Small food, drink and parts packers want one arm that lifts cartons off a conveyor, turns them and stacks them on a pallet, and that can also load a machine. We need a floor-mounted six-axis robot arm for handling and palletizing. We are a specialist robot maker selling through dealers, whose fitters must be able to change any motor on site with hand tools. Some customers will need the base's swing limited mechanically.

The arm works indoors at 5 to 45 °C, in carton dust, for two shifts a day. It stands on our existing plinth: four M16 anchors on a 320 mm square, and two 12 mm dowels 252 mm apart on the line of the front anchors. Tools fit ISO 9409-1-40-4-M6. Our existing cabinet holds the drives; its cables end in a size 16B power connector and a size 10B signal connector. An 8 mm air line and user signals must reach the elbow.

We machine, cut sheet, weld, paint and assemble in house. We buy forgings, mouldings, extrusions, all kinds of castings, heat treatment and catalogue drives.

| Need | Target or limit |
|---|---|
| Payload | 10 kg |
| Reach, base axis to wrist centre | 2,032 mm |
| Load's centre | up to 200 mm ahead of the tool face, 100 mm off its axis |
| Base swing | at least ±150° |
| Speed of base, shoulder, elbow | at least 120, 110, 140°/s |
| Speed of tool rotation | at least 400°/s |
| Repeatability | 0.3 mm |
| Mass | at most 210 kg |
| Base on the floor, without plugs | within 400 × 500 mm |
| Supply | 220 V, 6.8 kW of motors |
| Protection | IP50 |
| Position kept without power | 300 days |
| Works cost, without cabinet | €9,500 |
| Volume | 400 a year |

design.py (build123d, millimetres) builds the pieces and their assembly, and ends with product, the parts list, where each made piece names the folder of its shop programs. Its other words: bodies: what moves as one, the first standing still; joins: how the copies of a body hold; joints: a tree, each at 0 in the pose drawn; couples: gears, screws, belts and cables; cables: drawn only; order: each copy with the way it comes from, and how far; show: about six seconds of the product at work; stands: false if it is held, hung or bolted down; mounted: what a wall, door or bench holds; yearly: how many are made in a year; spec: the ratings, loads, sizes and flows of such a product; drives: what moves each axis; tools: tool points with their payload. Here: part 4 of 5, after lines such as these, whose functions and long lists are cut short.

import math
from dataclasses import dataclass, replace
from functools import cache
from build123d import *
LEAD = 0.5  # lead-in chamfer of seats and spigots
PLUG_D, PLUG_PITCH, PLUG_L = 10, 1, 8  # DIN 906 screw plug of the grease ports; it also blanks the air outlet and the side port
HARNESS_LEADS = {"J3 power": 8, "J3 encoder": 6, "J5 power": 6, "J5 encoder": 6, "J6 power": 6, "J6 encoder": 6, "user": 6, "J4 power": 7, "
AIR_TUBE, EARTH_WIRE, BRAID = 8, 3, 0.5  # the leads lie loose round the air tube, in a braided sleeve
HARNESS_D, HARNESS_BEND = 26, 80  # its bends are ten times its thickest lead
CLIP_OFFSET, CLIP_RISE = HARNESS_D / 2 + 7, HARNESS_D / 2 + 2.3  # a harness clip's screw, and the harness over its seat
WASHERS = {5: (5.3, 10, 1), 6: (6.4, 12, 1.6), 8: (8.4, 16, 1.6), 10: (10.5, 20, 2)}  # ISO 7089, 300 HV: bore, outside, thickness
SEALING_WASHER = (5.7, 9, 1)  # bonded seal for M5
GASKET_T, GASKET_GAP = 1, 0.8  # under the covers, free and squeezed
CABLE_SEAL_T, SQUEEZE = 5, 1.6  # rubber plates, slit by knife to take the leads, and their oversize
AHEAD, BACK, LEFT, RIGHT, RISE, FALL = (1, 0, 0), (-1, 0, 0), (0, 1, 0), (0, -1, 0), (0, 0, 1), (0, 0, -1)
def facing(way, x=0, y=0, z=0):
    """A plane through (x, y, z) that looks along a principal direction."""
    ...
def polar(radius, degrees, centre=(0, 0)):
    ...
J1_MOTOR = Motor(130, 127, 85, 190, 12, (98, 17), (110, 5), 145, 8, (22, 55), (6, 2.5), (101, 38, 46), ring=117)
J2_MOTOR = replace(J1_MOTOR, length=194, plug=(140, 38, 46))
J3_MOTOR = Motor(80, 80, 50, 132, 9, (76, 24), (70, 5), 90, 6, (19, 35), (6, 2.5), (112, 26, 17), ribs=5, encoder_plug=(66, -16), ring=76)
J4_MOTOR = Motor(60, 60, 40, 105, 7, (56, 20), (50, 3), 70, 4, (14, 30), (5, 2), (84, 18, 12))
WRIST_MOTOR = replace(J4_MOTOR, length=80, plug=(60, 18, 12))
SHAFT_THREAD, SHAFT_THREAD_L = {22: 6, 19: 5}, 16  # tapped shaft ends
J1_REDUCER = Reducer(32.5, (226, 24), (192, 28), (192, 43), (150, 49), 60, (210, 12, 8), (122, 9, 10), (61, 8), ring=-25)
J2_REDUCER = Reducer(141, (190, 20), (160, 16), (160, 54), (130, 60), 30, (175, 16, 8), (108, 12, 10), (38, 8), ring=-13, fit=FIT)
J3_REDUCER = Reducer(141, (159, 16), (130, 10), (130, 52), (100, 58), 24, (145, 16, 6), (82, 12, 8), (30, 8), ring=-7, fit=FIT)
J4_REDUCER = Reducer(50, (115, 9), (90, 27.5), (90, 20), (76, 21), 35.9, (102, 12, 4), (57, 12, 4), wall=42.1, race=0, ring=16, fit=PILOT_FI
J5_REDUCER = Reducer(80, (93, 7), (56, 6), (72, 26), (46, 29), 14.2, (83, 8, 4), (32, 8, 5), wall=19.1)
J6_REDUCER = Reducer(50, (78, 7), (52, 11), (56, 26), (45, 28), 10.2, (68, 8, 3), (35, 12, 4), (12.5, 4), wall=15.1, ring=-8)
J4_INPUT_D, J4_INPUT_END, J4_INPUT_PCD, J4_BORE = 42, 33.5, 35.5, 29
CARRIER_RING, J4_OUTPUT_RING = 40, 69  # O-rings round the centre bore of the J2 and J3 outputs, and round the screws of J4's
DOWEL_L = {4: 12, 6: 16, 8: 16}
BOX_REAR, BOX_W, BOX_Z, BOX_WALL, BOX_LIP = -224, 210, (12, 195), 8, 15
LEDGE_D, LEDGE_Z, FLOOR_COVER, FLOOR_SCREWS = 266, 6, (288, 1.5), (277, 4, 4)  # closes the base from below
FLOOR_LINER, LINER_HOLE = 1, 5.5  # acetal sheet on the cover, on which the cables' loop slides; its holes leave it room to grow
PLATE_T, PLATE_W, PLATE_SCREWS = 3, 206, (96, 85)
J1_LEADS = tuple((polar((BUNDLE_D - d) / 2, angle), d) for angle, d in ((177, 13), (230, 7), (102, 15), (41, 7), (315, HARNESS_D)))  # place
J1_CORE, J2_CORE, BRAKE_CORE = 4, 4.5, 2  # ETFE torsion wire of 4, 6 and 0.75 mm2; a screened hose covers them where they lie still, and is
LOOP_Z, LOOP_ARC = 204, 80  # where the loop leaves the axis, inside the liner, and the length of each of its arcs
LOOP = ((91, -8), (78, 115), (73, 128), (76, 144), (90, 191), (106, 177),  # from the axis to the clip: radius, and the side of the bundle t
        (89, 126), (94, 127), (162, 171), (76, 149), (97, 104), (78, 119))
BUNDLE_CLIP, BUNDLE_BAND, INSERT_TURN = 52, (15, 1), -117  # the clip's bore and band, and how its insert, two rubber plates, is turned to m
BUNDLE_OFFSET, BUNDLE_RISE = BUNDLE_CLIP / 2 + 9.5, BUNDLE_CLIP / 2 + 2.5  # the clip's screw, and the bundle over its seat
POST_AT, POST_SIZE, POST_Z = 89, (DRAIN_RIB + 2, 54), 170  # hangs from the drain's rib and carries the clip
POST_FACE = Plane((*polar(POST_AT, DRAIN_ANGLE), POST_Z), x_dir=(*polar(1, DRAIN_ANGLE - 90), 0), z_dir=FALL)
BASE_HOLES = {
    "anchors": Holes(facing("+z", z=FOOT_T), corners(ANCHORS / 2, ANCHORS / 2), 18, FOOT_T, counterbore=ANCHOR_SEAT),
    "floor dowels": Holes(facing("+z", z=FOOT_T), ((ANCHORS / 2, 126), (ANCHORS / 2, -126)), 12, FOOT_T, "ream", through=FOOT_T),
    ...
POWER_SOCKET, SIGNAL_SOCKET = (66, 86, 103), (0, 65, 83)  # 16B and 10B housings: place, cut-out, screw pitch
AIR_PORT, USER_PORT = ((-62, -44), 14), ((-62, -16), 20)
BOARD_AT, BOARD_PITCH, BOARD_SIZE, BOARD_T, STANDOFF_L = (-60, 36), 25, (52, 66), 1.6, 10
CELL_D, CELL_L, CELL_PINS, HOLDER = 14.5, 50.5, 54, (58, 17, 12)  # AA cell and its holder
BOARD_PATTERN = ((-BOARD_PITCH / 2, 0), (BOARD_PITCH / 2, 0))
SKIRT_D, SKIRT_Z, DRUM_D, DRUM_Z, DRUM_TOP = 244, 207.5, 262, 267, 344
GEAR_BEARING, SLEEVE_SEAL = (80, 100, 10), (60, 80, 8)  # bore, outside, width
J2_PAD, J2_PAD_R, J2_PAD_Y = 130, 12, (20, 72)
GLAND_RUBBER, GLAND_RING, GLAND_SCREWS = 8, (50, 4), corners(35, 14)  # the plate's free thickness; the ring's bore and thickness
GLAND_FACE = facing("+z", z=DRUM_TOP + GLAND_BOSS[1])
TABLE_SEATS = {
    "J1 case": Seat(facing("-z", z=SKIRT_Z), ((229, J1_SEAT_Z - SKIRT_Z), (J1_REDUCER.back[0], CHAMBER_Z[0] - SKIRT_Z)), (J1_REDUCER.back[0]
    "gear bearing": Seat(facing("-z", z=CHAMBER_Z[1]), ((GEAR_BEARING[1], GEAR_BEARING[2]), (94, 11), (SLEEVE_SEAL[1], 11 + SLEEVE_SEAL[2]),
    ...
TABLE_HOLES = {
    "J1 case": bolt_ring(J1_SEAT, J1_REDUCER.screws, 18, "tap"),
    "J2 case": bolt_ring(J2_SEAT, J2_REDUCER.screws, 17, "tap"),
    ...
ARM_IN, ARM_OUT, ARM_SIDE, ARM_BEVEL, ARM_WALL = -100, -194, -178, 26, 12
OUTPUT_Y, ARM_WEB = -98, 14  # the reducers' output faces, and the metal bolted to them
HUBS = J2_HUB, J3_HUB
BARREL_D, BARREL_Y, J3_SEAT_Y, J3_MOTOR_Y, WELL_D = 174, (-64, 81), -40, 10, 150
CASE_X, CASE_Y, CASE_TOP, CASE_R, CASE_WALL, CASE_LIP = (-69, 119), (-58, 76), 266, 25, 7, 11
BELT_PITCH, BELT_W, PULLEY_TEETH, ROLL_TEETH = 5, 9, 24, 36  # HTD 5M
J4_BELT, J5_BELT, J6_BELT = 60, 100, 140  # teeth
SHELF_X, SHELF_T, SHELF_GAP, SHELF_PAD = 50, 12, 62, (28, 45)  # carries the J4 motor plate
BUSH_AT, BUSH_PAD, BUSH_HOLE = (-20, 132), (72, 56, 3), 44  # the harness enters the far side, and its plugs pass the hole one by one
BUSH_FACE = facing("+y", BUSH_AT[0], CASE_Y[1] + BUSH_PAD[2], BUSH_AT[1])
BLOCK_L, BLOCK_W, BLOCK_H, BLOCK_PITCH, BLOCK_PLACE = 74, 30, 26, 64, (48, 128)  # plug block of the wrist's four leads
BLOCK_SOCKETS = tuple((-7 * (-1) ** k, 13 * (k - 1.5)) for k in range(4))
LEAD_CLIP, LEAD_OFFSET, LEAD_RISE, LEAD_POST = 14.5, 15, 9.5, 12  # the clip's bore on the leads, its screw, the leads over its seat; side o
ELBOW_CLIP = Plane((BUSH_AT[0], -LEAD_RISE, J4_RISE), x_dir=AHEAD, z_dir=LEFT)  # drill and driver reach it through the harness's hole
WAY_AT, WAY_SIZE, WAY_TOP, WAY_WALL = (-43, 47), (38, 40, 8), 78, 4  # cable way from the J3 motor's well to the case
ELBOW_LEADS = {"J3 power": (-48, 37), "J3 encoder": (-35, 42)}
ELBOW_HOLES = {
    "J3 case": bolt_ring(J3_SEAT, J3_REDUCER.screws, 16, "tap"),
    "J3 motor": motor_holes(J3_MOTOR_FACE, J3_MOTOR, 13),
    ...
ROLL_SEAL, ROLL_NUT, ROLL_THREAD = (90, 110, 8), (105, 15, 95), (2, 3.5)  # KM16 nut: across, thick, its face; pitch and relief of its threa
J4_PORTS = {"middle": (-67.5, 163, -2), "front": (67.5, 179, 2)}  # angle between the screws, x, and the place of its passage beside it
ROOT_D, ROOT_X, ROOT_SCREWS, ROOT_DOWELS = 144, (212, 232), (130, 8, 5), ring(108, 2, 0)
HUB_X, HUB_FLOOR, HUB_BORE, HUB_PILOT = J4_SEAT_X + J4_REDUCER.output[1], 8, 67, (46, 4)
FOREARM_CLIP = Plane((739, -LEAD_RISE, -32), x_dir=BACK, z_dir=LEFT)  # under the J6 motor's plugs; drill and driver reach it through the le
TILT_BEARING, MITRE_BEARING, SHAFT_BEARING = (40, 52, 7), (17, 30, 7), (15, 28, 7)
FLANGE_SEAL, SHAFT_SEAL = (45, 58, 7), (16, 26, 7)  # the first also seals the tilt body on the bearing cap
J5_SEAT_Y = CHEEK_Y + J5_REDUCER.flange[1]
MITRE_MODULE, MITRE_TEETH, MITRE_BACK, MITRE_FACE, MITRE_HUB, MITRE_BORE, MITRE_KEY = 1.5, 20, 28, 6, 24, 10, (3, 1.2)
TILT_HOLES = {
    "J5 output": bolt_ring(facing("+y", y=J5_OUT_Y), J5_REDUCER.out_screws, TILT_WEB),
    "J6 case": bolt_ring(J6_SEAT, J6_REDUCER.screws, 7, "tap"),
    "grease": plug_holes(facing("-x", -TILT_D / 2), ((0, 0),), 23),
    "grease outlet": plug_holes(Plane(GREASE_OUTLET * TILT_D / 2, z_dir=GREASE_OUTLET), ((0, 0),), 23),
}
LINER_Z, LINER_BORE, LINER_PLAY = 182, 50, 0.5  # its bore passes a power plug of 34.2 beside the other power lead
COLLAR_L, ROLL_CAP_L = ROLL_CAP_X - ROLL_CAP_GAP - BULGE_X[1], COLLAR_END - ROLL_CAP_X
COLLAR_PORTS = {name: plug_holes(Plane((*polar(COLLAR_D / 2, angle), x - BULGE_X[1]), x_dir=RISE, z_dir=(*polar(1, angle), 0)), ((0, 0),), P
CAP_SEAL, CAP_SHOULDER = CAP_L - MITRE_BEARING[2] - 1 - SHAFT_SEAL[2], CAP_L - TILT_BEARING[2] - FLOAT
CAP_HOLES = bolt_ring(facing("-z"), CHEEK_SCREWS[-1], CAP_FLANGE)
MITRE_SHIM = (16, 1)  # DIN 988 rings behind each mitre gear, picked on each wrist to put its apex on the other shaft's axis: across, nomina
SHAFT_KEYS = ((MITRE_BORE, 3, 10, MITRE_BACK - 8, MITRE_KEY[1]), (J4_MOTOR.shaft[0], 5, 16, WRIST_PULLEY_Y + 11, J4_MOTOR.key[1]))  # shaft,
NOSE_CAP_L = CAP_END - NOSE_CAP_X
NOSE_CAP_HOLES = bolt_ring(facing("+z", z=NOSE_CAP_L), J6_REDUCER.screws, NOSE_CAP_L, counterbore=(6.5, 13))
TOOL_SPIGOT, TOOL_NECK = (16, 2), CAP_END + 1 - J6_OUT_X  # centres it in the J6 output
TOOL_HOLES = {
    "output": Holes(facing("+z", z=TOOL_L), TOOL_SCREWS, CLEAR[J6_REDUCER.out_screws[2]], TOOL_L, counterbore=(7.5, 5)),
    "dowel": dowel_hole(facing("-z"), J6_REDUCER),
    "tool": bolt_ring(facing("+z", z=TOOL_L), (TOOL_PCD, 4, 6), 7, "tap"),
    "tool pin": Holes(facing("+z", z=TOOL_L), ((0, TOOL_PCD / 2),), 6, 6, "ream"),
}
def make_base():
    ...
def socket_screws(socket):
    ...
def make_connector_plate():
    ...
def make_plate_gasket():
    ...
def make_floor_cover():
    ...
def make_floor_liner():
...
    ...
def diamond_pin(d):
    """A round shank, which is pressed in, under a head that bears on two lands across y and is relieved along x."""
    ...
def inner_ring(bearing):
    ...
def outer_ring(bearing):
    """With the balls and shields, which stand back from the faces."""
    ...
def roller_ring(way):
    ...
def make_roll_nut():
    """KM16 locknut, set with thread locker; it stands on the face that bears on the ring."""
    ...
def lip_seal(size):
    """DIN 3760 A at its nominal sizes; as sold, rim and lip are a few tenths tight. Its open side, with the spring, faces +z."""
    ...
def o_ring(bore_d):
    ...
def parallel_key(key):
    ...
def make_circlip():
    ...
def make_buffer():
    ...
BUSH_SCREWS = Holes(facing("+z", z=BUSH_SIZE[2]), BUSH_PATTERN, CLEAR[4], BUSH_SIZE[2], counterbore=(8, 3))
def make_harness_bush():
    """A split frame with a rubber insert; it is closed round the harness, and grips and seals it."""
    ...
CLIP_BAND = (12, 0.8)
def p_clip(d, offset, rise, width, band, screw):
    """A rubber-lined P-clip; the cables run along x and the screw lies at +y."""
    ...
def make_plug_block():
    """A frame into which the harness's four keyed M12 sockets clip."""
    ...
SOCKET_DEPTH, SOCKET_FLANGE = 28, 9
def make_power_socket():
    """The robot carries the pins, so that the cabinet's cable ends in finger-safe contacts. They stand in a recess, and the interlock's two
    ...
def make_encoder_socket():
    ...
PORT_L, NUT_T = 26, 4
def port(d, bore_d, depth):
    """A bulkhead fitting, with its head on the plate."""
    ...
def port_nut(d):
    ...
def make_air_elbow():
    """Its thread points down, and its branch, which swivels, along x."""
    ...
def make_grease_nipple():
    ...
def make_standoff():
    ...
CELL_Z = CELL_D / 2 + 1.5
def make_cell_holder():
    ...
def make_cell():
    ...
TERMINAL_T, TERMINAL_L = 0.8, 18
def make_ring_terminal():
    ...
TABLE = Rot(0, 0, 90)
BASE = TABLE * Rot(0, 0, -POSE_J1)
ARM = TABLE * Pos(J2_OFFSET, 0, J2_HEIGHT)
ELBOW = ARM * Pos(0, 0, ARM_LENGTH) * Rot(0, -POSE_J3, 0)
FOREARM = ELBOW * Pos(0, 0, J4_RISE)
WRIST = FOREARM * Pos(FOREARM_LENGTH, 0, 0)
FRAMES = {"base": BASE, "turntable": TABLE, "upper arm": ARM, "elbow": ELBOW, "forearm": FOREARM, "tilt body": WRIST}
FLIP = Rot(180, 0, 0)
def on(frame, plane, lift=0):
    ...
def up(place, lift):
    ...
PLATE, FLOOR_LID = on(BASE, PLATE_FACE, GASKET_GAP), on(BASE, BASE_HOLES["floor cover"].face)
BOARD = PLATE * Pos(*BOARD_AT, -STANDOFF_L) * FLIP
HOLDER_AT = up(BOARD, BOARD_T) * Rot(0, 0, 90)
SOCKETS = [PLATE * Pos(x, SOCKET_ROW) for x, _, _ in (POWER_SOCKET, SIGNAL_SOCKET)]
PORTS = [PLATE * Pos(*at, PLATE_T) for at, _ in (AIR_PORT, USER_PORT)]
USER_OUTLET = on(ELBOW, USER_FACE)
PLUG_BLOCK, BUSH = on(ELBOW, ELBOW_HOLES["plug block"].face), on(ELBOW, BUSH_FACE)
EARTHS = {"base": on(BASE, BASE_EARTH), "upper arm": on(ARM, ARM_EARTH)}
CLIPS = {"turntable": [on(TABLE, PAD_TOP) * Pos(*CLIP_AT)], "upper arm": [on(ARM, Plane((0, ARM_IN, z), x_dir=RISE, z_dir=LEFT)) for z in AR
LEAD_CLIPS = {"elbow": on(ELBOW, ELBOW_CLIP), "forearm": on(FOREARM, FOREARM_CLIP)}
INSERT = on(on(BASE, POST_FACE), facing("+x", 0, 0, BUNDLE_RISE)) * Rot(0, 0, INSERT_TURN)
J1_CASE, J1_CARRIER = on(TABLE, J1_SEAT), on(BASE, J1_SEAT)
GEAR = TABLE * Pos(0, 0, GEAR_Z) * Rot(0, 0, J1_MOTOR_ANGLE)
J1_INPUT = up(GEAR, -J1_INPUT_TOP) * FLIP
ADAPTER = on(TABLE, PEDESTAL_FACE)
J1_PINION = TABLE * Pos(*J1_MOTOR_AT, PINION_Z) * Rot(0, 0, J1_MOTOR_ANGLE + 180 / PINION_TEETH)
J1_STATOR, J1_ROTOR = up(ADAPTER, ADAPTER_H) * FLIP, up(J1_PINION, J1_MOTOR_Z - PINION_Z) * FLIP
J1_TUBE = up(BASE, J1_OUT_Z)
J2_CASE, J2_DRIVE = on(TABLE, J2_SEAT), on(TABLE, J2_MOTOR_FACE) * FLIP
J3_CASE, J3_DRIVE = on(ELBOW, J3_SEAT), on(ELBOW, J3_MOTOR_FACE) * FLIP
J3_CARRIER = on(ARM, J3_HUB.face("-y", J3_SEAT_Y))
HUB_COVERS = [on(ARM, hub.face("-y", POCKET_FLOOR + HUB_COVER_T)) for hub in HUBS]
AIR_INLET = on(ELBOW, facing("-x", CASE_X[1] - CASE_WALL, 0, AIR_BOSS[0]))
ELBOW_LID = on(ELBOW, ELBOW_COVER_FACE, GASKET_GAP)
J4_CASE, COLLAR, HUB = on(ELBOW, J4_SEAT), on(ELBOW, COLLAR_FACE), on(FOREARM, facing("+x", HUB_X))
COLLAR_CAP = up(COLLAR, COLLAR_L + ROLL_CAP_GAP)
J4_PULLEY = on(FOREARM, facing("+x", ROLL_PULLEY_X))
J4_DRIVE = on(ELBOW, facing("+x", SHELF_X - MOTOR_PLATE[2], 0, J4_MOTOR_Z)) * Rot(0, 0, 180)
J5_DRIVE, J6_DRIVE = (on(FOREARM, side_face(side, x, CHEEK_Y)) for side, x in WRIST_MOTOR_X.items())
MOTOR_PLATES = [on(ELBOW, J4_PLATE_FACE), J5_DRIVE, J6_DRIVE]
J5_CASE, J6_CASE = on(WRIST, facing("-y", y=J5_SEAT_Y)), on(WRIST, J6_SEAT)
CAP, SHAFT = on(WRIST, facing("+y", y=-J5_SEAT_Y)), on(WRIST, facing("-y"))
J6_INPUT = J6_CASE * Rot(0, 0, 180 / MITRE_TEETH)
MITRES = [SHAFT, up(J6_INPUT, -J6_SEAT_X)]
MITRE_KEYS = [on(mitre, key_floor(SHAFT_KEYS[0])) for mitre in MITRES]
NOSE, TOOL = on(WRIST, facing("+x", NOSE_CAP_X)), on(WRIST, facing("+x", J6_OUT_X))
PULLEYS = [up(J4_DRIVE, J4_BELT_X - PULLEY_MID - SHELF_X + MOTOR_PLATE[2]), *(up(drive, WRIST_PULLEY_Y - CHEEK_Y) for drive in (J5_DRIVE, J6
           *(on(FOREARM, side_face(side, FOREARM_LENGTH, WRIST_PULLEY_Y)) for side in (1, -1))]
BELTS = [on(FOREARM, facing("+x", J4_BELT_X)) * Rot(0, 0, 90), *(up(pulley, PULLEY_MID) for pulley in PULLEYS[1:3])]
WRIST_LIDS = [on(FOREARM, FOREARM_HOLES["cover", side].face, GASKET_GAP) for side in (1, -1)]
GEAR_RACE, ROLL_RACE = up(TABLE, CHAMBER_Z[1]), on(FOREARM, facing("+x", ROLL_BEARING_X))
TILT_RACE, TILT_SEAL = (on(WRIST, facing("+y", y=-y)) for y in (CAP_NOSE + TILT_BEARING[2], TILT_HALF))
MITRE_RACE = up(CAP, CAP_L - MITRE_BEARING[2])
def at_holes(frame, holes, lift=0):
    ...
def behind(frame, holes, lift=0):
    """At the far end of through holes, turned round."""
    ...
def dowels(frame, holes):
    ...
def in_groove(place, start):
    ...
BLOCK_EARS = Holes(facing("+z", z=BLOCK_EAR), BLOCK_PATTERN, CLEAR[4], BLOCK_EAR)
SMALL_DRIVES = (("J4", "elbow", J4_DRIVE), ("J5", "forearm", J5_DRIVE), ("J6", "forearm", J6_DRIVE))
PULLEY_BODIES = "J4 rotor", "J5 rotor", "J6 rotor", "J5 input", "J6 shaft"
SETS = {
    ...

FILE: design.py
    "J5 output screws": ("Cap screw M5x20", "tilt body", behind(WRIST, TILT_HOLES["J5 output"], SEALING_WASHER[2])),
    "J6 case seal": ("O-ring 49x2", "tilt body", in_groove(J6_CASE, J6_REDUCER.ring)),
    "cap screws": ("Cap screw M4x14", "forearm", at_holes(CAP, CAP_HOLES)),
    "nose screws": ("Cap screw M3x30", "tilt body", at_holes(NOSE, NOSE_CAP_HOLES, -NOSE_CAP_HOLES.counterbore[1])),
    "flange pin": ("Diamond pin 4x12", "flange", dowels(TOOL, TOOL_HOLES["dowel"])),
    "flange screws": ("Cap screw M4x25", "flange", at_holes(TOOL, TOOL_HOLES["output"], -TOOL_HOLES["output"].counterbore[1])),
    "elbow cover screws": ("Countersunk screw M4x12", "elbow", at_holes(ELBOW_LID, ELBOW_COVER_HOLES)),
    **{f"{axis} cover screws": ("Countersunk screw M4x12", "forearm", at_holes(lid, WRIST_COVER_HOLES)) for axis, lid in zip(("J5", "J6"), WRIST_LIDS)},
    **{f"{name} plug": ("Grease plug", "turntable", at_holes(TABLE, TABLE_HOLES[name])) for name in ("J1 fill", "J1 vent", "J2 fill", "J2 drain")},
    "J1 drain plug": ("Grease plug", "base", at_holes(BASE, BASE_HOLES["J1 drain"])),
    **{f"{name} plug": ("Grease plug", "elbow", at_holes(ELBOW, ELBOW_HOLES[name])) for name in ("J3 grease", "side port", "air outlet")},
    "hub plugs": ("Grease plug", "upper arm", [at_holes(ARM, hub.holes["grease"])[0] for hub in HUBS]),
    **{f"wrist {name} plug": ("Grease plug", "tilt body", at_holes(WRIST, TILT_HOLES[name])) for name in ("grease", "grease outlet")},
    **{f"J4 {name} plug": ("Grease plug", "elbow", at_holes(COLLAR, port)) for name, port in COLLAR_PORTS.items()},
    "J4 nipple": ("Grease nipple", "elbow", at_holes(J4_CASE, NIPPLE_PORT)),
    "bundle clip": ("Bundle clip", "base", [on(BASE, POST_FACE)]),
    "bundle clip washer": ("Washer M6", "base", at_holes(BASE, BASE_HOLES["clip"], 2 * BUNDLE_BAND[1])),
    "bundle clip screw": ("Cap screw M6x12", "base", at_holes(BASE, BASE_HOLES["clip"], 2 * BUNDLE_BAND[1] + WASHERS[6][2])),
    "gland screws": ("Button screw M4x10", "turntable", at_holes(TABLE, TABLE_HOLES["gland"], GLAND_RING[1])),
    "bush screws": ("Cap screw M4x20", "elbow", at_holes(BUSH, BUSH_SCREWS, -BUSH_SCREWS.counterbore[1])),
    **{f"{body} clips": ("Harness clip", body, places) for body, places in CLIPS.items()},
    **{f"{body} clip washers": ("Washer M5", body, [place * Pos(0, CLIP_OFFSET, 2 * CLIP_BAND[1]) for place in places]) for body, places in CLIPS.items()},
    **{f"{body} clip screws": ("Cap screw M5x12", body, [place * Pos(0, CLIP_OFFSET, 2 * CLIP_BAND[1] + 1) for place in places]) for body, places in CLIPS.items()},
    "block screws": ("Cap screw M4x12", "elbow", at_holes(PLUG_BLOCK, BLOCK_EARS)),
    **{f"{body} earth terminal": ("Earth terminal", body, [place]) for body, place in EARTHS.items()},
    **{f"{body} earth washer": ("Washer M5", body, [up(place, TERMINAL_T)]) for body, place in EARTHS.items()},
    **{f"{body} earth screw": ("Cap screw M5x12", body, [up(place, TERMINAL_T + 1)]) for body, place in EARTHS.items()},
    **{f"{body} clips": ("Lead clip", body, [place]) for body, place in LEAD_CLIPS.items()},
    **{f"{body} clip washers": ("Washer M5", body, [place * Pos(0, LEAD_OFFSET, 2 * CLIP_BAND[1])]) for body, place in LEAD_CLIPS.items()},
    **{f"{body} clip screws": ("Cap screw M5x12", body, [place * Pos(0, LEAD_OFFSET, 2 * CLIP_BAND[1] + WASHERS[5][2])]) for body, place in LEAD_CLIPS.items()},
    "plate screws": ("Button screw M4x10", "base", at_holes(BASE, BASE_HOLES["plate"], GASKET_GAP + PLATE_T)),
    "floor screws": ("Button screw M4x10", "base", at_holes(BASE, BASE_HOLES["floor cover"], FLOOR_LINER + FLOOR_COVER[1])),
    "socket screws": ("Button screw M4x10", "base", [PLATE * Pos(x, y, PLATE_T) for size in (POWER_SOCKET, SIGNAL_SOCKET) for x, y in socket_screws(size)]),
    "standoffs": ("Standoff", "base", [BOARD * Pos(x, y, -STANDOFF_L) for x, y in BOARD_PATTERN]),
    "standoff screws": ("Button screw M3x6", "base", [BOARD * Pos(x, y, -STANDOFF_L - PLATE_T) * FLIP for x, y in BOARD_PATTERN]),
    "board screws": ("Button screw M3x6", "base", [BOARD * Pos(x, y, BOARD_T) for x, y in BOARD_PATTERN]),
}


def copies(piece, shape):
    return [place * shape for name, _, places in SETS.values() if name == piece for place in places]


def named(key):
    """The copies of a set, numbered through all sets of their piece."""
    piece, _, places = SETS[key]
    before = sum(len(SETS[other][2]) for other in list(SETS)[:list(SETS).index(key)] if SETS[other][0] == piece)
    return [f"{piece}-{before + k + 1}" for k in range(len(places))]


if __name__ == "__main__":
    pulley, driven_pulley, mitre_gear, motor_plate = timing_pulley(True), timing_pulley(False), make_mitre_gear(), make_motor_plate()
    user_socket, user_nut, wrist_seal = port(USER_PORT[1], 15, 10), port_nut(USER_PORT[1]), lip_seal(FLANGE_SEAL)
    wrist_cover, wrist_gasket, bundle_insert = make_wrist_cover(), make_wrist_gasket(), make_bundle_insert()
    wrist_stator, wrist_rotor, wrist_brake, wrist_encoder = (part(WRIST_MOTOR) for part in (motor_stator, motor_rotor, motor_brake, motor_encoder))
    assembly = Compound(children=[
        BASE * make_base(),  # Base-1
        PLATE * make_connector_plate(),  # Connector plate-1
        up(PLATE, -GASKET_GAP) * make_plate_gasket(),  # Plate gasket-1
        up(FLOOR_LID, FLOOR_LINER) * make_floor_cover(),  # Floor cover-1
        FLOOR_LID * make_floor_liner(),  # Floor liner-1
        BOARD * make_battery_board(),  # Battery board-1
        HOLDER_AT * make_cell_holder(),  # Cell holder-1
        on(HOLDER_AT, facing("+x", -CELL_L / 2, 0, CELL_Z)) * make_cell(),  # Cell-1
        SOCKETS[0] * make_power_socket(),  # Power socket-1
        SOCKETS[1] * make_encoder_socket(),  # Encoder socket-1
        PORTS[0] * port(AIR_PORT[1], AIR_TUBE, PORT_L + 2),  # Air union-1
        up(PORTS[0], -PLATE_T - NUT_T) * port_nut(AIR_PORT[1]),  # Air union nut-1
        *[place * user_socket for place in (PORTS[1], USER_OUTLET)],  # User socket
        *[up(place, -wall - NUT_T) * user_nut for place, wall in ((PORTS[1], PLATE_T), (USER_OUTLET, CASE_WALL))],  # User socket nut
        J1_TUBE * make_j1_sleeve(),  # J1 cable sleeve-1
        up(BASE, LINER_Z) * make_j1_liner(),  # J1 cable liner-1
        *[up(INSERT, lift) * bundle_insert for lift in (-GLAND_RUBBER, 0)],  # Bundle insert
        TABLE * make_turntable(),  # Turntable-1
        up(TABLE, DRUM_TOP) * make_j1_cable_seal(),  # J1 cable seal-1
        on(TABLE, GLAND_FACE) * make_gland_ring(),  # J1 gland ring-1
        J1_CASE * reducer_case(J1_REDUCER),  # J1 reducer case-1
        J1_CARRIER * make_j1_carrier(),  # J1 reducer carrier-1
        J1_INPUT * make_j1_reducer_input(),  # J1 reducer input-1
        GEAR * make_centre_gear(),  # Centre gear-1
        GEAR_RACE * inner_ring(GEAR_BEARING),  # Bearing 6816 inner ring-1
        GEAR_RACE * outer_ring(GEAR_BEARING),  # Bearing 6816 outer ring-1
        up(GEAR_RACE, TABLE_SEATS["gear bearing"].steps[2][1]) * FLIP * lip_seal(SLEEVE_SEAL),  # Sleeve seal-1
        ADAPTER * make_j1_adapter(),  # J1 motor adapter-1
        J1_PINION * make_j1_pinion(),  # J1 pinion-1
        J1_PINION * FLIP * make_pinion_washer(),  # Pinion washer-1
        J1_STATOR * motor_stator(J1_MOTOR),  # J1 motor stator-1
        J1_ROTOR * motor_rotor(J1_MOTOR),  # J1 motor rotor-1
        J1_STATOR * motor_brake(J1_MOTOR),  # J1 motor brake-1
        J1_STATOR * motor_encoder(J1_MOTOR),  # J1 motor encoder-1
        J2_CASE * reducer_case(J2_REDUCER),  # J2 reducer case-1
        J2_CASE * reducer_output(J2_REDUCER, face_seal=CARRIER_RING),  # J2 reducer carrier-1
        J2_DRIVE * input_gear(J2_MOTOR, J2_REDUCER, J2_PAD_Y[1] - OUTPUT_Y - 8),  # J2 reducer input-1
        J2_DRIVE * motor_stator(J2_MOTOR),  # J2 motor stator-1
        J2_DRIVE * motor_rotor(J2_MOTOR),  # J2 motor rotor-1
        J2_DRIVE * motor_brake(J2_MOTOR),  # J2 motor brake-1
        J2_DRIVE * motor_encoder(J2_MOTOR),  # J2 motor encoder-1
        ARM * make_upper_arm(),  # Upper arm-1
        HUB_COVERS[0] * make_j2_hub_cover(),  # J2 hub cover-1
        HUB_COVERS[1] * make_j3_hub_cover(),  # J3 hub cover-1
        ELBOW * make_elbow_housing(),  # Elbow housing-1
        ELBOW_LID * make_elbow_cover(),  # Elbow cover-1
        up(ELBOW_LID, -GASKET_GAP) * make_elbow_gasket(),  # Elbow gasket-1
        ELBOW * Pos(*WAY_AT, WAY_TOP - CABLE_SEAL_T) * make_elbow_cable_seal(),  # Elbow cable seal-1
        AIR_INLET * make_air_elbow(),  # Air elbow-1
        BUSH * make_harness_bush(),  # Harness bush-1
        PLUG_BLOCK * make_plug_block(),  # Plug block-1
        J3_CASE * reducer_case(J3_REDUCER),  # J3 reducer case-1
        J3_CARRIER * reducer_output(J3_REDUCER, face_seal=CARRIER_RING),  # J3 reducer carrier-1
        J3_DRIVE * input_gear(J3_MOTOR, J3_REDUCER, J3_MOTOR_Y - OUTPUT_Y - 8),  # J3 reducer input-1
        J3_DRIVE * motor_stator(J3_MOTOR),  # J3 motor stator-1
        J3_DRIVE * motor_rotor(J3_MOTOR),  # J3 motor rotor-1
        J3_DRIVE * motor_brake(J3_MOTOR),  # J3 motor brake-1
        J3_DRIVE * motor_encoder(J3_MOTOR),  # J3 motor encoder-1
        J4_CASE * make_j4_reducer_case(),  # J4 reducer case-1
        J4_CASE * reducer_output(J4_REDUCER, rear=(J4_INPUT_D + 0.1, J4_REDUCER.back[1] - 13), front=(HUB_PILOT[0], HUB_PILOT[1] + LEAD), face_seal=J4_OUTPUT_RING),  # J4 reducer output-1
        J4_CASE * make_j4_reducer_input(),  # J4 reducer input-1
        J4_PULLEY * make_roll_pulley(),  # Roll pulley-1
        J4_DRIVE * motor_stator(J4_MOTOR),  # J4 motor stator-1
        J4_DRIVE * motor_rotor(J4_MOTOR),  # J4 motor rotor-1
        J4_DRIVE * motor_brake(J4_MOTOR),  # J4 motor brake-1
        J4_DRIVE * motor_encoder(J4_MOTOR),  # J4 motor encoder-1
        *[place * motor_plate for place in MOTOR_PLATES],  # Motor plate
        *[place * pulley for place in PULLEYS[:3]],  # Pulley
        *[place * driven_pulley for place in PULLEYS[3:]],  # Driven pulley

        BELTS[0] * belt(J4_BELT, ROLL_TEETH),  # J4 belt-1
        BELTS[1] * belt(J5_BELT),  # J5 belt-1
        BELTS[2] * belt(J6_BELT),  # J6 belt-1
        COLLAR * make_roll_collar(),  # Roll collar-1
        COLLAR_CAP * make_roll_cap(),  # Roll cap-1
        ROLL_RACE * roller_ring(-1),  # Roll bearing inner ring-1
        ROLL_RACE * roller_ring(1),  # Roll bearing outer ring-1
        ROLL_RACE * FLIP * make_roll_nut(),  # Roll nut-1
        up(COLLAR_CAP, ROLL_CAP_L) * FLIP * lip_seal(ROLL_SEAL),  # Roll seal-1
        HUB * make_roll_hub(),  # Roll hub-1
        up(HUB, HUB_FLOOR) * make_roll_sleeve(),  # Roll sleeve-1
        FOREARM * make_forearm(),  # Forearm-1
        *[place * wrist_cover for place in WRIST_LIDS],  # Wrist cover
        *[up(place, -GASKET_GAP) * wrist_gasket for place in WRIST_LIDS],  # Wrist gasket
        *[place * wrist_stator for place in (J5_DRIVE, J6_DRIVE)],  # Wrist motor stator
        *[place * wrist_rotor for place in (J5_DRIVE, J6_DRIVE)],  # Wrist motor rotor
        *[place * wrist_brake for place in (J5_DRIVE, J6_DRIVE)],  # Wrist motor brake
        *[place * wrist_encoder for place in (J5_DRIVE, J6_DRIVE)],  # Wrist motor encoder
        J5_CASE * reducer_case(J5_REDUCER),  # J5 reducer case-1
        J5_CASE * reducer_output(J5_REDUCER),  # J5 reducer output-1
        J5_CASE * make_j5_reducer_input(),  # J5 reducer input-1
        WRIST * make_tilt_body(),  # Tilt body-1
        TILT_RACE * inner_ring(TILT_BEARING),  # Bearing 6808 inner ring-1
        TILT_RACE * outer_ring(TILT_BEARING),  # Bearing 6808 outer ring-1
        CAP * make_bearing_cap(),  # Bearing cap-1
        TILT_SEAL * wrist_seal,  # Tilt seal-1
        up(CAP, CAP_SEAL) * lip_seal(SHAFT_SEAL),  # Shaft seal-1
        CAP * inner_ring(SHAFT_BEARING),  # Bearing 6902 inner ring-1
        CAP * outer_ring(SHAFT_BEARING),  # Bearing 6902 outer ring-1
        MITRE_RACE * inner_ring(MITRE_BEARING),  # Bearing 6903 inner ring-1
        MITRE_RACE * outer_ring(MITRE_BEARING),  # Bearing 6903 outer ring-1
        SHAFT * make_bevel_shaft(),  # Bevel shaft-1
        up(SHAFT, J5_SEAT_Y) * make_circlip(),  # Circlip-1
        *[place * parallel_key(SHAFT_KEYS[0]) for place in MITRE_KEYS],  # Mitre key
        on(SHAFT, key_floor(SHAFT_KEYS[1])) * parallel_key(SHAFT_KEYS[1]),  # Pulley key-1
        *[place * mitre_gear for place in MITRES],  # Mitre gear
        *[up(place, MITRE_BACK) * tube(MITRE_BORE + 0.06, *MITRE_SHIM) for place in MITRES],  # Mitre shim
        J6_CASE * reducer_case(J6_REDUCER),  # J6 reducer case-1
        J6_CASE * reducer_output(J6_REDUCER, front=(TOOL_SPIGOT[0], TOOL_SPIGOT[1] + LEAD)),  # J6 reducer output-1
        J6_INPUT * make_j6_reducer_input(),  # J6 reducer input-1
        NOSE * make_nose_cap(),  # Nose cap-1
        up(NOSE, NOSE_CAP_L) * FLIP * wrist_seal,  # Flange seal-1
        TOOL * make_tool_flange(),  # Tool flange-1
        *copies("Buffer", make_buffer()),  # Buffer
        *copies("Harness clip", p_clip(HARNESS_D, CLIP_OFFSET, CLIP_RISE, *CLIP_BAND, 5)),  # Harness clip
        *copies("Bundle clip", p_clip(BUNDLE_CLIP, BUNDLE_OFFSET, BUNDLE_RISE, *BUNDLE_BAND, 6)),  # Bundle clip
        *copies("Lead clip", p_clip(LEAD_CLIP, LEAD_OFFSET, LEAD_RISE, *CLIP_BAND, 5)),  # Lead clip
        *copies("Earth terminal", make_ring_terminal()),  # Earth terminal
        *copies("Grease plug", set_screw(PLUG_D, PLUG_L)),  # Grease plug
        *copies("Grease nipple", make_grease_nipple()),  # Grease nipple
        *copies("Standoff", make_standoff()),  # Standoff
        *copies("Washer M5", tube(*WASHERS[5])),  # Washer M5
        *copies("Washer M6", tube(*WASHERS[6])),  # Washer M6
        *copies("Washer M8", tube(*WASHERS[8])),  # Washer M8
        *copies("Washer M10", tube(*WASHERS[10])),  # Washer M10
        *copies("Sealing washer M5", tube(*SEALING_WASHER)),  # Sealing washer M5
        *copies("Button screw M3x6", button_screw(3, 6)),  # Button screw M3x6
        *copies("Button screw M4x10", button_screw(4, 10)),  # Button screw M4x10
        *copies("Cap screw M3x10", cap_screw(3, 10)),  # Cap screw M3x10
        *copies("Cap screw M3x30", cap_screw(3, 30)),  # Cap screw M3x30
        *copies("Cap screw M4x12", cap_screw(4, 12)),  # Cap screw M4x12
        *copies("Cap screw M4x14", cap_screw(4, 14)),  # Cap screw M4x14
        *copies("Cap screw M4x16", cap_screw(4, 16)),  # Cap screw M4x16
        *copies("Cap screw M4x20", cap_screw(4, 20)),  # Cap screw M4x20
        *copies("Cap screw M4x25", cap_screw(4, 25)),  # Cap screw M4x25
        *copies("Cap screw M5x12", cap_screw(5, 12)),  # Cap screw M5x12
        *copies("Cap screw M5x20", cap_screw(5, 20)),  # Cap screw M5x20
        *copies("Cap screw M5x25", cap_screw(5, 25)),  # Cap screw M5x25
        *copies("Cap screw M5x50", cap_screw(5, 50)),  # Cap screw M5x50
        *copies("Cap screw M6x12", cap_screw(6, 12)),  # Cap screw M6x12
        *copies("Cap screw M6x20", cap_screw(6, 20)),  # Cap screw M6x20
        *copies("Cap screw M6x25", cap_screw(6, 25)),  # Cap screw M6x25
        *copies("Cap screw M6x30", cap_screw(6, 30)),  # Cap screw M6x30
        *copies("Cap screw M8x25", cap_screw(8, 25)),  # Cap screw M8x25
        *copies("Cap screw M8x35", cap_screw(8, 35)),  # Cap screw M8x35
        *copies("Cap screw M8x40", cap_screw(8, 40)),  # Cap screw M8x40
        *copies("Cap screw M10x30", cap_screw(10, 30)),  # Cap screw M10x30
        *copies("Countersunk screw M3x8", sunk_screw(3, 8)),  # Countersunk screw M3x8
        *copies("Countersunk screw M4x12", sunk_screw(4, 12)),  # Countersunk screw M4x12
        *copies("Countersunk screw M5x30", sunk_screw(5, 30)),  # Countersunk screw M5x30
        *copies("Countersunk screw M6x60", sunk_screw(6, 60)),  # Countersunk screw M6x60
        *copies("Diamond pin 4x12", diamond_pin(4)),  # Diamond pin 4x12
        *copies("Diamond pin 6x16", diamond_pin(6)),  # Diamond pin 6x16
        *copies("Diamond pin 8x16", diamond_pin(8)),  # Diamond pin 8x16
        *copies("Dowel 6x16", dowel(6)),  # Dowel 6x16
        *copies("O-ring 10x2", o_ring(10)),  # O-ring 10x2
        *copies("O-ring 38x2", o_ring(38)),  # O-ring 38x2
        *copies("O-ring 49x2", o_ring(49)),  # O-ring 49x2
        *copies("O-ring 57x2", o_ring(57)),  # O-ring 57x2
        *copies("O-ring 67x2", o_ring(67)),  # O-ring 67x2
        *copies("O-ring 74x2", o_ring(74)),  # O-ring 74x2
        *copies("O-ring 82x2", o_ring(82)),  # O-ring 82x2
        *copies("O-ring 87x2", o_ring(87)),  # O-ring 87x2
        *copies("O-ring 115x2", o_ring(115)),  # O-ring 115x2
        *copies("O-ring 117x2", o_ring(117)),  # O-ring 117x2
        *copies("O-ring 127x2", o_ring(127)),  # O-ring 127x2
        *copies("O-ring 157x2", o_ring(157)),  # O-ring 157x2
        *copies("O-ring 189x2", o_ring(189)),  # O-ring 189x2
        *copies("Set screw M4x6", set_screw(4, 6)),  # Set screw M4x6
    ])


# ======== Product ========
YELLOW, BLACK = "#f5d000 paint", "#141414 paint"


def point(frame, x=0, y=0, z=0):
    return [round(value, 3) for value in (frame * Pos(x, y, z)).position]


def heading(frame, x=0, y=0, z=1):
    return [round(value, 6) for value in ((frame * Pos(x, y, z)).position - frame.position).normalized()]


def threads(*patterns):
    return [{"male": False, "d": holes.d, "pitch": holes.pitch, "from": point(place), "to": point(place, z=-holes.depth)}
            for holes in patterns if holes.kind == "tap" for place in holes.places()]


def thread(d, pitch, start, end, male=True):
    return [{"male": male, "d": d, "pitch": pitch, "from": [0, 0, start], "to": [0, 0, end]}]


def made(name, material, finish):
    return {name: {"folder": name.lower().replace(" ", "_"), "material": material, "finish": finish}}


def bought(name, what, material, finish, grams, **more):
    return {name: {"bought": what, "material": material, "finish": finish, "grams": grams, **more}}


def servo(name, motor, watts, torque, brake, grams):
    what = f"AC servo motor {motor.frame} frame, 220 V {watts} W, {torque} N m (3 x at peak), 3000 rpm (5000 at most), with 24 V brake of {brake} N m, shaft seal and 17-bit absolute encoder"
    tapped = {"threads": threads(shaft_thread(motor))} if motor.shaft[0] in SHAFT_THREAD else {}
    return {**bought(f"{name} motor stator", what, "aluminium and laminated steel", BLACK, round(0.64 * grams)),
            **bought(f"{name} motor rotor", what, "alloy steel", "bright steel", round(0.2 * grams), **tapped),
            **bought(f"{name} motor brake", what, "steel", "grey steel", round(0.12 * grams)),
            **bought(f"{name} motor encoder", what, "aluminium", BLACK, round(0.04 * grams))}


def gearbox(axis, kind, reducer, rated, grams, *input_threads, **case):
    what = f"{kind}, {reducer.ratio} to 1, {rated} N m, " + ("with output bearing and seal" if reducer.race else "gear set in a housing, with sealed input bearings and a grease port")
    output = "carrier" if "cycloidal" in kind else "output"
    return {**bought(f"{axis} reducer case", what, "alloy steel", "grey steel", grams[0], **case),
            **bought(f"{axis} reducer {output}", what, "alloy steel", "bright steel", grams[1], threads=threads(output_threads(reducer))),
            **bought(f"{axis} reducer input", what, "alloy steel", "bright steel", grams[2], threads=threads(*input_threads))}


def bearing(number, size, grams):
    what = f"deep groove ball bearing {number}-2RS, {size[0]} x {size[1]} x {size[2]}"
    return {**bought(f"Bearing {number} inner ring", what, "bearing steel", "bright steel", round(0.35 * grams)),
            **bought(f"Bearing {number} outer ring", what, "bearing steel", "bright steel", round(0.65 * grams))}


def shaft_seal(name, size, grams):
    return bought(name, f"rotary shaft seal {size[0]} x {size[1]} x {size[2]}, type A, FKM", "rubber FKM", "black rubber", grams)


def locating_pin(d, grams):
    what = f"diamond locating pin {d} x {DOWEL_L[d]}, press-fit shank m6, relieved head with two lands, hardened and ground"
    return bought(f"Diamond pin {d}x{DOWEL_L[d]}", what, "bearing steel", "ground steel", grams)


def timing_belt(name, teeth):
    what = f"timing belt HTD 5M, {BELT_W} wide, endless, {teeth * BELT_PITCH} long, {teeth} teeth"
    return bought(name, what, "rubber", "black rubber", round(0.15 * teeth), flexible=True)


ROLLER_BEARING = "crossed roller bearing 80 x 120 x 16, split outer ring, 42.1 kN"
STANDARDS = {"Cap screw": "ISO4762", "Countersunk screw": "ISO10642", "Button screw": "ISO7380", "Set screw": "ISO4026", "Washer": "ISO7089", "Dowel": "ISO2338", "O-ring": "ORING"}
PAINTED = {"Countersunk screw M3x8": YELLOW, "Countersunk screw M4x12": YELLOW, "Countersunk screw M5x30": YELLOW, "Button screw M4x10": "blackened steel", "Button screw M3x6": "blackened steel"}


def standard_parts():
    parts = {}
    for piece, _, _ in SETS.values():
        kind, _, size = piece.rpartition(" ")
        if kind in STANDARDS:
            parts[piece] = {"bought": f"{STANDARDS[kind]} {size}", **({"finish": PAINTED[piece]} if piece in PAINTED else {})}
    return parts


def one(*pieces):
    return [piece if piece.rpartition("-")[2].isdigit() else piece + "-1" for piece in pieces]


def housing(name, copy=1):
    return [f"{name} motor {part}-{copy}" for part in ("stator", "brake", "encoder")]


BODIES = {
    "base": one("Base", "Connector plate", "Plate gasket", "Floor cover", "Floor liner", "Battery board", "Cell holder", "Cell", "Power socket", "Encoder socket", "Air union", "Air union nut", "User socket", "User socket nut",
                "J1 cable sleeve", "J1 cable liner", "Bundle insert", "Bundle insert-2", "J1 reducer carrier"),
    "turntable": one("Turntable", "J1 cable seal", "J1 gland ring", "J1 reducer case", "Bearing 6816 outer ring", "Sleeve seal", "J1 motor adapter", "J2 reducer case", *housing("J1"), *housing("J2")),
    "upper arm": one("Upper arm", "J2 reducer carrier", "J3 reducer carrier", "J2 hub cover", "J3 hub cover"),
    "elbow": one("Elbow housing", "Elbow cover", "Elbow gasket", "Elbow cable seal", "Air elbow", "J3 reducer case", "J4 reducer case", "Motor plate", "J4 belt", "Roll collar", "Roll cap", "Roll seal", "Roll bearing outer ring",
                 "Plug block", "Harness bush", "User socket-2", "User socket nut-2", *housing("J3"), *housing("J4")),
    "forearm": one("Forearm", "J4 reducer output", "Roll hub", "Roll sleeve", "Roll bearing inner ring", "Roll nut", "Wrist cover", "Wrist cover-2", "Wrist gasket", "Wrist gasket-2",
                   "Motor plate-2", "Motor plate-3", "J5 belt", "J6 belt",
                   "J5 reducer case", "Bearing cap", "Shaft seal", "Bearing 6808 inner ring", "Bearing 6902 outer ring", "Bearing 6903 outer ring", *housing("Wrist"), *housing("Wrist", 2)),
    "tilt body": one("Tilt body", "J5 reducer output", "Bearing 6808 outer ring", "Tilt seal", "J6 reducer case", "Nose cap", "Flange seal"),
    "flange": one("Tool flange", "J6 reducer output"),
    "J1 input": one("J1 reducer input", "Centre gear", "Bearing 6816 inner ring"),
    "J1 rotor": one("J1 motor rotor", "J1 pinion", "Pinion washer"),
    "J2 rotor": one("J2 motor rotor", "J2 reducer input"),
    "J3 rotor": one("J3 motor rotor", "J3 reducer input"),
    "J4 input": one("J4 reducer input", "Roll pulley"),
    "J4 rotor": one("J4 motor rotor", "Pulley"),
    "J5 input": one("J5 reducer input", "Driven pulley"),
    "J5 rotor": one("Wrist motor rotor", "Pulley-2"),
    "J6 input": one("J6 reducer input", "Mitre gear-2", "Mitre key-2", "Mitre shim-2"),
    "J6 shaft": one("Bevel shaft", "Mitre gear", "Mitre key", "Mitre shim", "Driven pulley-2", "Pulley key", "Circlip", "Bearing 6902 inner ring", "Bearing 6903 inner ring"),
    "J6 rotor": one("Wrist motor rotor-2", "Pulley-3"),
}


DOWEL_SEATS = {"J1 pin": "Base", "J2 pin": "J2 reducer carrier", "J3 pin": "J3 reducer carrier",
               "adapter dowel": "Turntable", "root dowel": "Roll hub", "root pin": "Roll hub", "flange pin": "Tool flange"}


def hinge(name, parent, child, place, limits=None, pose=0):
    """About the z axis of a place; limits count from the robot's own zero."""
    return {"name": name, "type": "hinge", "on": parent, "moves": child, "at": point(place), "axis": heading(place), **({"range": [end - pose for end in limits]} if limits else {})}


def couple(follower, driver, between, **how):
    return {"follows": follower, "drive": driver, "between": one(*between), **how}


def drive(axis, motor, rated, peak, speed, copy=1, **more):
    return {"joint": axis, "by": [f"{motor} motor stator-{copy}", f"{motor} motor rotor-{copy}"], "rated": rated, "peak": peak, "speed": speed, "brake": True, **more}


# ---- Order of assembly ----
def first(*pieces):
    return {"put": one(*pieces)}


def put(pieces, place, travel):
    """Comes in along the z axis of a place, from the side that the sign of travel gives."""
    return {"put": [pieces] if pieces[0] == "@" else one(*pieces), "from": heading(place, z=travel), "travel": abs(travel)}


def steered(pieces, frame, *moves):
    """Comes in by several straight moves, listed from its place outward: length and way."""
    return {"put": one(*pieces), "path": [[round(length * part, 3) for part in heading(frame, *way)] for length, way in moves]}


def fit(key, travel=None):
    piece, _, places = SETS[key]
    length = piece.rpartition("x")[2]
    return put(named(key), places[0], travel or (int(length) if length.isdigit() else 10) + 2)


def stretch(*pieces):  # O-rings are stretched; a belt is hung on its motor's pulley, slid on to the flangeless one, and tensioned
    return {"put": one(*pieces), "in_place": "opened"}


def unit(name, steps, place, travel):
    """Built aside, then brought in."""
    return [{"group": name, "steps": steps}, put("@" + name, place, travel)]


def whole_motor(name, copy=1):
    return first(*housing(name, copy), f"{name} motor rotor-{copy}")


def races(number):
    return [f"Bearing {number} {ring_name} ring" for ring_name in ("inner", "outer")]


def with_pulley(copy):
    return [put([f"Pulley-{copy}" if copy <= 3 else f"Driven pulley-{copy - 3}"], PULLEYS[copy - 1], 30), fit(f"{PULLEY_BODIES[copy - 1]} pulley screw", 12)]


def clipped(body):
    return [fit(f"{body} clips", 10), fit(f"{body} clip washers", 3), fit(f"{body} clip screws")]


def earthed(body):
    return [fit(f"{body} earth {part}", travel) for part, travel in (("terminal", 8), ("washer", 8), ("screw", 14))]


def belt_motor(axis, name, copy, number, travel):
    """A motor on its plate, with its pulley; number counts plates and pulleys."""
    place = SMALL_DRIVES[number - 1][2]
    steps = [whole_motor(name, copy), put([f"Motor plate-{number}"], place, 35), fit(f"{axis} motor screws"), *with_pulley(number)]
    return [*unit(f"{axis} motor", steps, MOTOR_PLATES[number - 1], travel), fit(f"{axis} plate washers", 3), fit(f"{axis} plate screws")]


def geared_motor(axis, place, travel):
    steps = [whole_motor(axis), put([f"{axis} reducer input"], place, 55), fit(f"{axis} input screw", 130)]
    return [fit(f"{axis} motor seal", -4), *unit(f"{axis} motor", steps, place, -travel), fit(f"{axis} motor screws")]


def cycloidal(axis, place):
    steps = [first(f"{axis} reducer case", f"{axis} reducer carrier"), stretch(*named(f"{axis} case seal")), fit(f"{axis} output seal", 4), fit(f"{axis} pin", 12)]
    return [*unit(f"{axis} reducer", steps, place, 45), fit(f"{axis} case screws")]


TURNTABLE_STEPS = [  # the bearing is pressed on while the centre gear lies flat on the press's table, and goes into the turntable by its sliding ring
    first("Turntable"), fit("adapter dowel"), put(["Sleeve seal"], TABLE, -135),
    *unit("J1 reducer", [first("J1 reducer case", "J1 reducer carrier", "J1 reducer input"), stretch(*named("J1 case seal")),
                         *unit("centre gear", [first("Centre gear"), put(races(6816), TABLE, 12)], TABLE, 10), fit("gear screws", 32)], TABLE, -125),
    fit("J1 case screws", 65),
    *unit("J1 sleeve", [first("J1 cable sleeve"), stretch(*named("J1 sleeve seal"))], TABLE, -145), put(["J1 cable liner"], TABLE, -145),
    fit("J1 drain seal", 4), *(fit(f"{name} plug") for name in ("J1 fill", "J1 vent", "J2 fill", "J2 drain")),
]
ROLL_STEPS = [
    first("Roll hub"), fit("root dowel"), fit("root pin"),
    *unit("roll cap", [first("Roll cap"), put(["Roll seal"], COLLAR, 10), stretch(*named("roll cap seal"))], COLLAR, -62),
    put(["Roll bearing inner ring", "Roll bearing outer ring"], COLLAR, -48), put(["Roll nut"], COLLAR, -32), put(["Roll collar"], COLLAR, -55),
    *(fit(f"J4 {name} plug") for name in J4_PORTS),
]
ELBOW_STEPS = [
    first("Elbow housing"), fit("J3 grease plug", 85), fit("side port plug"), fit("air outlet plug"), put(["Air elbow"], AIR_INLET, 10),
    steered(["Elbow cable seal"], ELBOW, (50, FALL), (60, LEFT)),
    *cycloidal("J3", J3_CASE), *geared_motor("J3", J3_DRIVE, 175),
    *unit("J4 reducer", [first("J4 reducer case", "J4 reducer output", "J4 reducer input"), stretch(*named("J4 case seal")), fit("J4 output seal", 4), fit("J4 nipple"),
                         put(["Roll pulley"], J4_CASE, -8), fit("roll pulley screws")], J4_CASE, 100),
    fit("J4 case screws", 48),
    *unit("roll bearing", ROLL_STEPS, COLLAR, 30), fit("collar screws", 75),
    fit("hub screws", 82), put(["Roll sleeve"], HUB, 162), fit("sleeve screws", 75),
    put(["Plug block"], PLUG_BLOCK, 125), fit("block screws", 135),
    *belt_motor("J4", "J4", 1, 1, 150), stretch("J4 belt"),
    put(["User socket-2"], USER_OUTLET, 30), put(["User socket nut-2"], USER_OUTLET, -20),
]
SHAFT_STEPS = [
    first("Bevel shaft"), put(races(6903), SHAFT, 66),
    *unit("bearing cap", [first("Bearing cap"), put(["Shaft seal"], CAP, 18)], SHAFT, 66),  # a fitting sleeve covers the keyway and the groove
    put(races(6902), SHAFT, 38), put(["Circlip"], SHAFT, 32), put(["Mitre shim"], SHAFT, -20),
    put(["Mitre key", "Pulley key"], MITRE_KEYS[0], 8), put(["Mitre gear"], SHAFT, -20), fit("J6 shaft mitre screw", 12), *with_pulley(5),
]
FOREARM_STEPS = [  # the tilt bearing follows the J5 output's screws, whose washers are too far out to pass its bore; 0.35 kN push it home
    first("Forearm"),
    *unit("tilt body", [first("Tilt body"), fit("wrist grease plug"), fit("wrist grease outlet plug")], J6_CASE, 130),
    *unit("J5 reducer", [first("J5 reducer case", "J5 reducer output", "J5 reducer input"), *with_pulley(4)], J5_CASE, -48),
    fit("J5 case screws", 32), fit("J5 output washers", 110), fit("J5 output screws", 130), put(races(6808), CAP, -52), put(["Tilt seal"], CAP, -42),
    *unit("J6 reducer", [first("J6 reducer case", "J6 reducer output", "J6 reducer input"), stretch(*named("J6 case seal")),
                         put(["Mitre shim-2"], J6_CASE, -20), put(["Mitre key-2"], MITRE_KEYS[1], 8), put(["Mitre gear-2"], J6_CASE, -20), fit("J6 input mitre screw", 12)], J6_CASE, 62),
    *unit("nose cap", [first("Nose cap"), put(["Flange seal"], NOSE, 10)], NOSE, 25), fit("nose screws", 45),
    *unit("tool flange", [first("Tool flange"), fit("flange pin", 12)], TOOL, 18), fit("flange screws", 32),
    *unit("bevel shaft", SHAFT_STEPS, SHAFT, 75), fit("cap screws", 32),
    *belt_motor("J5", "Wrist", 1, 2, 125), *belt_motor("J6", "Wrist", 2, 3, 125), stretch("J5 belt"), stretch("J6 belt"),
]
PLATE_STEPS = [
    first("Connector plate"), put(["Power socket", "Encoder socket"], PLATE, -8), fit("socket screws"),
    put(["Air union", "User socket"], PLATE, 30), put(["Air union nut", "User socket nut"], PLATE, -26), fit("standoffs", 5), fit("standoff screws"),
    *unit("battery board", [first("Battery board"), put(["Cell holder"], BOARD, 5), put(["Cell"], BOARD, 15)], BOARD, 5), fit("board screws"),
]
# The finished leads are fed up through J1 and the gland's ring, plug by plug: J1's power plug, then J2's beside that lead (47.2 in 50), the harness, and the encoder leads.
# The harness is laid into its clips and its split bush. The wrist's leads go on with their motors, and their M12 plugs pass the roll sleeve one by one;
# their two clips are closed with J4 at zero, before the harness goes in.
ORDER = [  # the leads are pulled in before the covers go on, and the screw plugs come out again for greasing
    first("Base"), fit("J1 pin", 12), fit("J1 drain plug"), *earthed("base"),
    *unit("turntable", TURNTABLE_STEPS, TABLE, 40), fit("J1 carrier screws"), put(["J1 cable seal"], TABLE, 10), put(["J1 gland ring"], TABLE, 10), fit("gland screws"),
    *unit("bundle clip", [first("Bundle clip"), put(["Bundle insert"], INSERT, 20), put(["Bundle insert-2"], INSERT, 20)], on(BASE, POST_FACE), 10),
    fit("bundle clip washer", POST_Z), fit("bundle clip screw"), put(["Floor liner"], FLOOR_LID, 10), put(["Floor cover"], FLOOR_LID, 10), fit("floor screws"),
    *unit("J1 adapter", [first("J1 motor adapter"), fit("adapter seal", -4)], TABLE, 12), fit("adapter washers", 22), fit("adapter screws", 48),
    fit("J1 motor seal", -4), *unit("J1 motor", [whole_motor("J1"), put(["J1 pinion"], J1_ROTOR, 50), put(["Pinion washer"], J1_ROTOR, 5), fit("pinion screw")], TABLE, 105),
    fit("J1 motor screws"), *cycloidal("J2", J2_CASE),
    *unit("upper arm", [first("Upper arm"), *(put([buffer], place, 12) for key in ("front buffers", "rear buffers") for buffer, place in zip(named(key), SETS[key][2])),
                        fit("hub plugs", 35)], J2_CASE, 60), fit("J2 output washers", 20), fit("J2 output screws", 50),
    *geared_motor("J2", J2_DRIVE, 168),
    *unit("elbow", ELBOW_STEPS, J3_CASE, -50), fit("J3 output washers", 20), fit("J3 output screws", 45),
    *unit("forearm", FOREARM_STEPS, HUB, 12), fit("upper root screws", 35), fit("lower root screws", 35),
    steered(named("forearm clips"), FOREARM, (25, (-1, 11, 6)), (10, (1, 0, 3)), (80, LEFT)), fit("forearm clip washers", 100), fit("forearm clip screws", 105), *clipped("elbow"),
    *clipped("turntable"), *clipped("upper arm"), *earthed("upper arm"), put(["Harness bush"], BUSH, 10), fit("bush screws"),
    put(["Plate gasket"], PLATE, 5), *unit("connector plate", PLATE_STEPS, PLATE, 35), fit("plate screws"),
    put(["J2 hub cover", "J3 hub cover"], J2_CASE, 75), fit("hub cover screws"),
    put(["Elbow gasket"], ELBOW_LID, 15), put(["Elbow cover"], ELBOW_LID, 15), fit("elbow cover screws"),
    put(["Wrist gasket"], WRIST_LIDS[0], 18), put(["Wrist cover"], WRIST_LIDS[0], 18), fit("J5 cover screws"),
    put(["Wrist gasket-2"], WRIST_LIDS[1], 18), put(["Wrist cover-2"], WRIST_LIDS[1], 18), fit("J6 cover screws"),
]


# ---- Cables ----
def via(body, at, toward):
    return [body, point(FRAMES[body], *at), heading(FRAMES[body], *toward)]


def cable(d, *through, finish="black rubber"):
    return {"d": d, "finish": finish, "through": list(through)}


SOCKET_BACK, PORT_BACK = BOX_REAR - GASKET_GAP + SOCKET_DEPTH, BOX_REAR - GASKET_GAP - PLATE_T + PORT_L
BLOCK_BACK, ARM_LAY = SHELF_X + 2 - BLOCK_H, ARM_IN + CLIP_RISE
HARNESS_END = (BUSH_AT[0], BUSH_FACE.origin.Y, BUSH_AT[1])
COIL, POWER_COIL = (-163, 72, 27, -1), (-140, 125, 48, 1)  # a turn of slack in each lead, so that the plate can be laid down to change the cell: x, z, radius, down or up
GREEN, BLUE = "green plastic", "blue plastic"


def in_bundle(name):
    """Where a lead lies in the harness's section; the air tube is its middle."""
    if name not in HARNESS_LEADS:
        return {"air": (0, 0), "earth": ((AIR_TUBE + EARTH_WIRE) / 2, 0)}[name]
    sizes, k = list(HARNESS_LEADS.values()), list(HARNESS_LEADS).index(name)
    return polar((HARNESS_D - sizes[k]) / 2 - BRAID, 200 + 360 * (sum(sizes[:k]) + sizes[k] / 2) / sum(sizes))


def lead_size(name):
    return {**HARNESS_LEADS, "air": AIR_TUBE, "earth": EARTH_WIRE}[name]


@cache
def loop_sections():
    """The bundle's sections, three to an arc, from behind its clip into the liner; each looks along the cables."""
    sections = [up(BASE, LOOP_Z)]
    for radius, side in LOOP:
        centre = Rot(0, 0, side) * Pos(radius, 0, 0)
        for _ in range(3):
            sections.append(sections[-1] * centre * Rot(0, -math.degrees(LOOP_ARC / 3 / radius), 0) * centre.inverse())
    return [up(sections[-1], -BUNDLE_BAND[0]), *sections[::-1]]


def in_section(place, x, y):
    return ["base", point(place, x, y), heading(place)]


def in_gland(at):
    return [via("turntable", (*at, z), RISE) for z in (DRUM_TOP, GLAND_FACE.origin.Z)]


def through_j1(lead, before, *onward):
    """Through the bundle's clip, round the loop, up the liner and out through the gland."""
    at, d = J1_LEADS[lead]
    return cable(d, *before, *(in_section(place, *at) for place in loop_sections()), *in_gland(at), *onward)


def power_lead(lead, core, before, *onward):
    """In its hose as far as the clip and from the gland on; between them three phases, earth and two brake cores run loose."""
    (at, d), sections = J1_LEADS[lead], loop_sections()
    way = math.degrees(math.atan2(at[1], at[0]))
    cores = [*((polar(0.75 * core, way + turned_by, at), core) for turned_by in range(45, 360, 90)), *((polar(1.1 * core, way + turned_by, at), BRAKE_CORE) for turned_by in (90, 270))]
    return [cable(d, *before, *(in_section(place, *at) for place in sections[:2])),
            *(cable(size, *(in_section(place, *spot) for place in sections[1:]), in_gland(spot)[0]) for spot, size in cores),
            cable(d, *in_gland(at), *onward)]

def slack(start, y, coil=COIL, pitch=0):
    """From the back of a socket, round a coil that stands at y."""
    (x, z, radius, way), through = coil, [via("base", start, AHEAD)]
    for angle in range(45, 361, 45):
        cos, sin = polar(radius, angle)
        through.append(via("base", (x + sin, y + pitch * angle / 360, z - way * cos), (cos, pitch / math.tau, way * sin)))
    return through


def from_plate(name, start, y, **finish):
    """Round its coil and into the harness."""
    (x0, y0), (u, v) = J1_LEADS[-1][0], in_bundle(name)
    return cable(lead_size(name), *slack(start, y), in_section(loop_sections()[0], x0 + u, y0 + v), **finish)


def from_bush(name, *onward, **finish):
    (x, y, z), (u, v) = HARNESS_END, in_bundle(name)
    return cable(lead_size(name), via("elbow", (x + u, y, z + v), RIGHT), *onward, **finish)


def in_way(name):
    return via("elbow", (*ELBOW_LEADS[name], WAY_TOP - CABLE_SEAL_T / 2), FALL)


def on_block(socket_number, side, before=0):
    """side 1: in a socket of the plug block; -1: beside it, where the harness's lead enters."""
    u, v = BLOCK_SOCKETS[socket_number]
    return BLOCK_BACK - before, BLOCK_PLACE[0] + side * u, BLOCK_PLACE[1] - v


def through_j4(name, left, high, *onward):
    """From the plug block, round into the elbow's clip, and through the roll sleeve and the forearm's tube to the other clip. left, high: its corner of the bundle."""
    y, z = (side * lead_size(name) / 2 for side in (left, high))
    rear, front = ([seat.origin + (edge * CLIP_BAND[0] / 2, LEAD_RISE + y, z) for edge in (-1, 1)] for seat in (ELBOW_CLIP, FOREARM_CLIP))
    bend = LEAD_BEND - y
    return cable(lead_size(name), via("elbow", on_block(WRIST_LEADS.index(name), 1), BACK), via("elbow", rear[0] + (0, 2 * bend, 0), BACK), via("elbow", rear[0] + (-bend, bend, 0), RIGHT),
                 *(via("elbow", at, AHEAD) for at in rear), via("forearm", (ROOT_X[0], y, z), AHEAD), *(via("forearm", at, AHEAD) for at in front), *onward)


def turn_back(z):
    """A loop of slack under the J6 motor, which lets it slide."""
    return via("forearm", (782, 3, z), AHEAD), via("forearm", (802, 23, z), LEFT), via("forearm", (782, 43, z), BACK)


def on_terminal(body):
    return [body, point(EARTHS[body], TERMINAL_L, 0, 2.5), heading(EARTHS[body], *BACK)]


WRIST_LEADS = "J6 encoder", "J6 power", "J5 encoder", "J5 power"
LEAD_BEND = 22  # radius of their bundle's fixed turn behind the elbow's clip
CABLES = [
    *power_lead(0, J1_CORE, slack((SOCKET_BACK, 57, 81), 46, POWER_COIL, -16),  # J1 power and brake
                via("turntable", (-47, 49, 410), (-1, 2, 0)), via("turntable", (-80, 115, 470), RISE)),
    through_j1(1, [*slack((SOCKET_BACK, 10, 108), 2), via("base", (-84, 35, 84), (4, 3, 1))],  # J1 encoder, under the power leads
               via("turntable", (-30, 38, 470), (-2, -1, 6)), via("turntable", (-47, 66, 590), (0, 5, 1)), via("turntable", (-46, 108, 585), LEFT)),
    *power_lead(2, J2_CORE, slack((SOCKET_BACK, 75, 81), 85, POWER_COIL, -18),  # J2 power and brake
                via("turntable", (45, 28, 416), (3, 1, 1)), via("turntable", (137, 81, 389), (2, 5, -3)), via("turntable", (133, 164, 386), (-2, 3, 1)), via("turntable", (73, 212, 481), RISE)),
    through_j1(3, slack((SOCKET_BACK, 2, 108), -6),  # J2 encoder
               via("turntable", (61, 25, 391), (7, 1, 0)), via("turntable", (111, 83, 381), (-1, 5, 2)), via("turntable", (107, 236, 398), (1, 5, 1)), via("turntable", (104, 275, 491), RISE)),
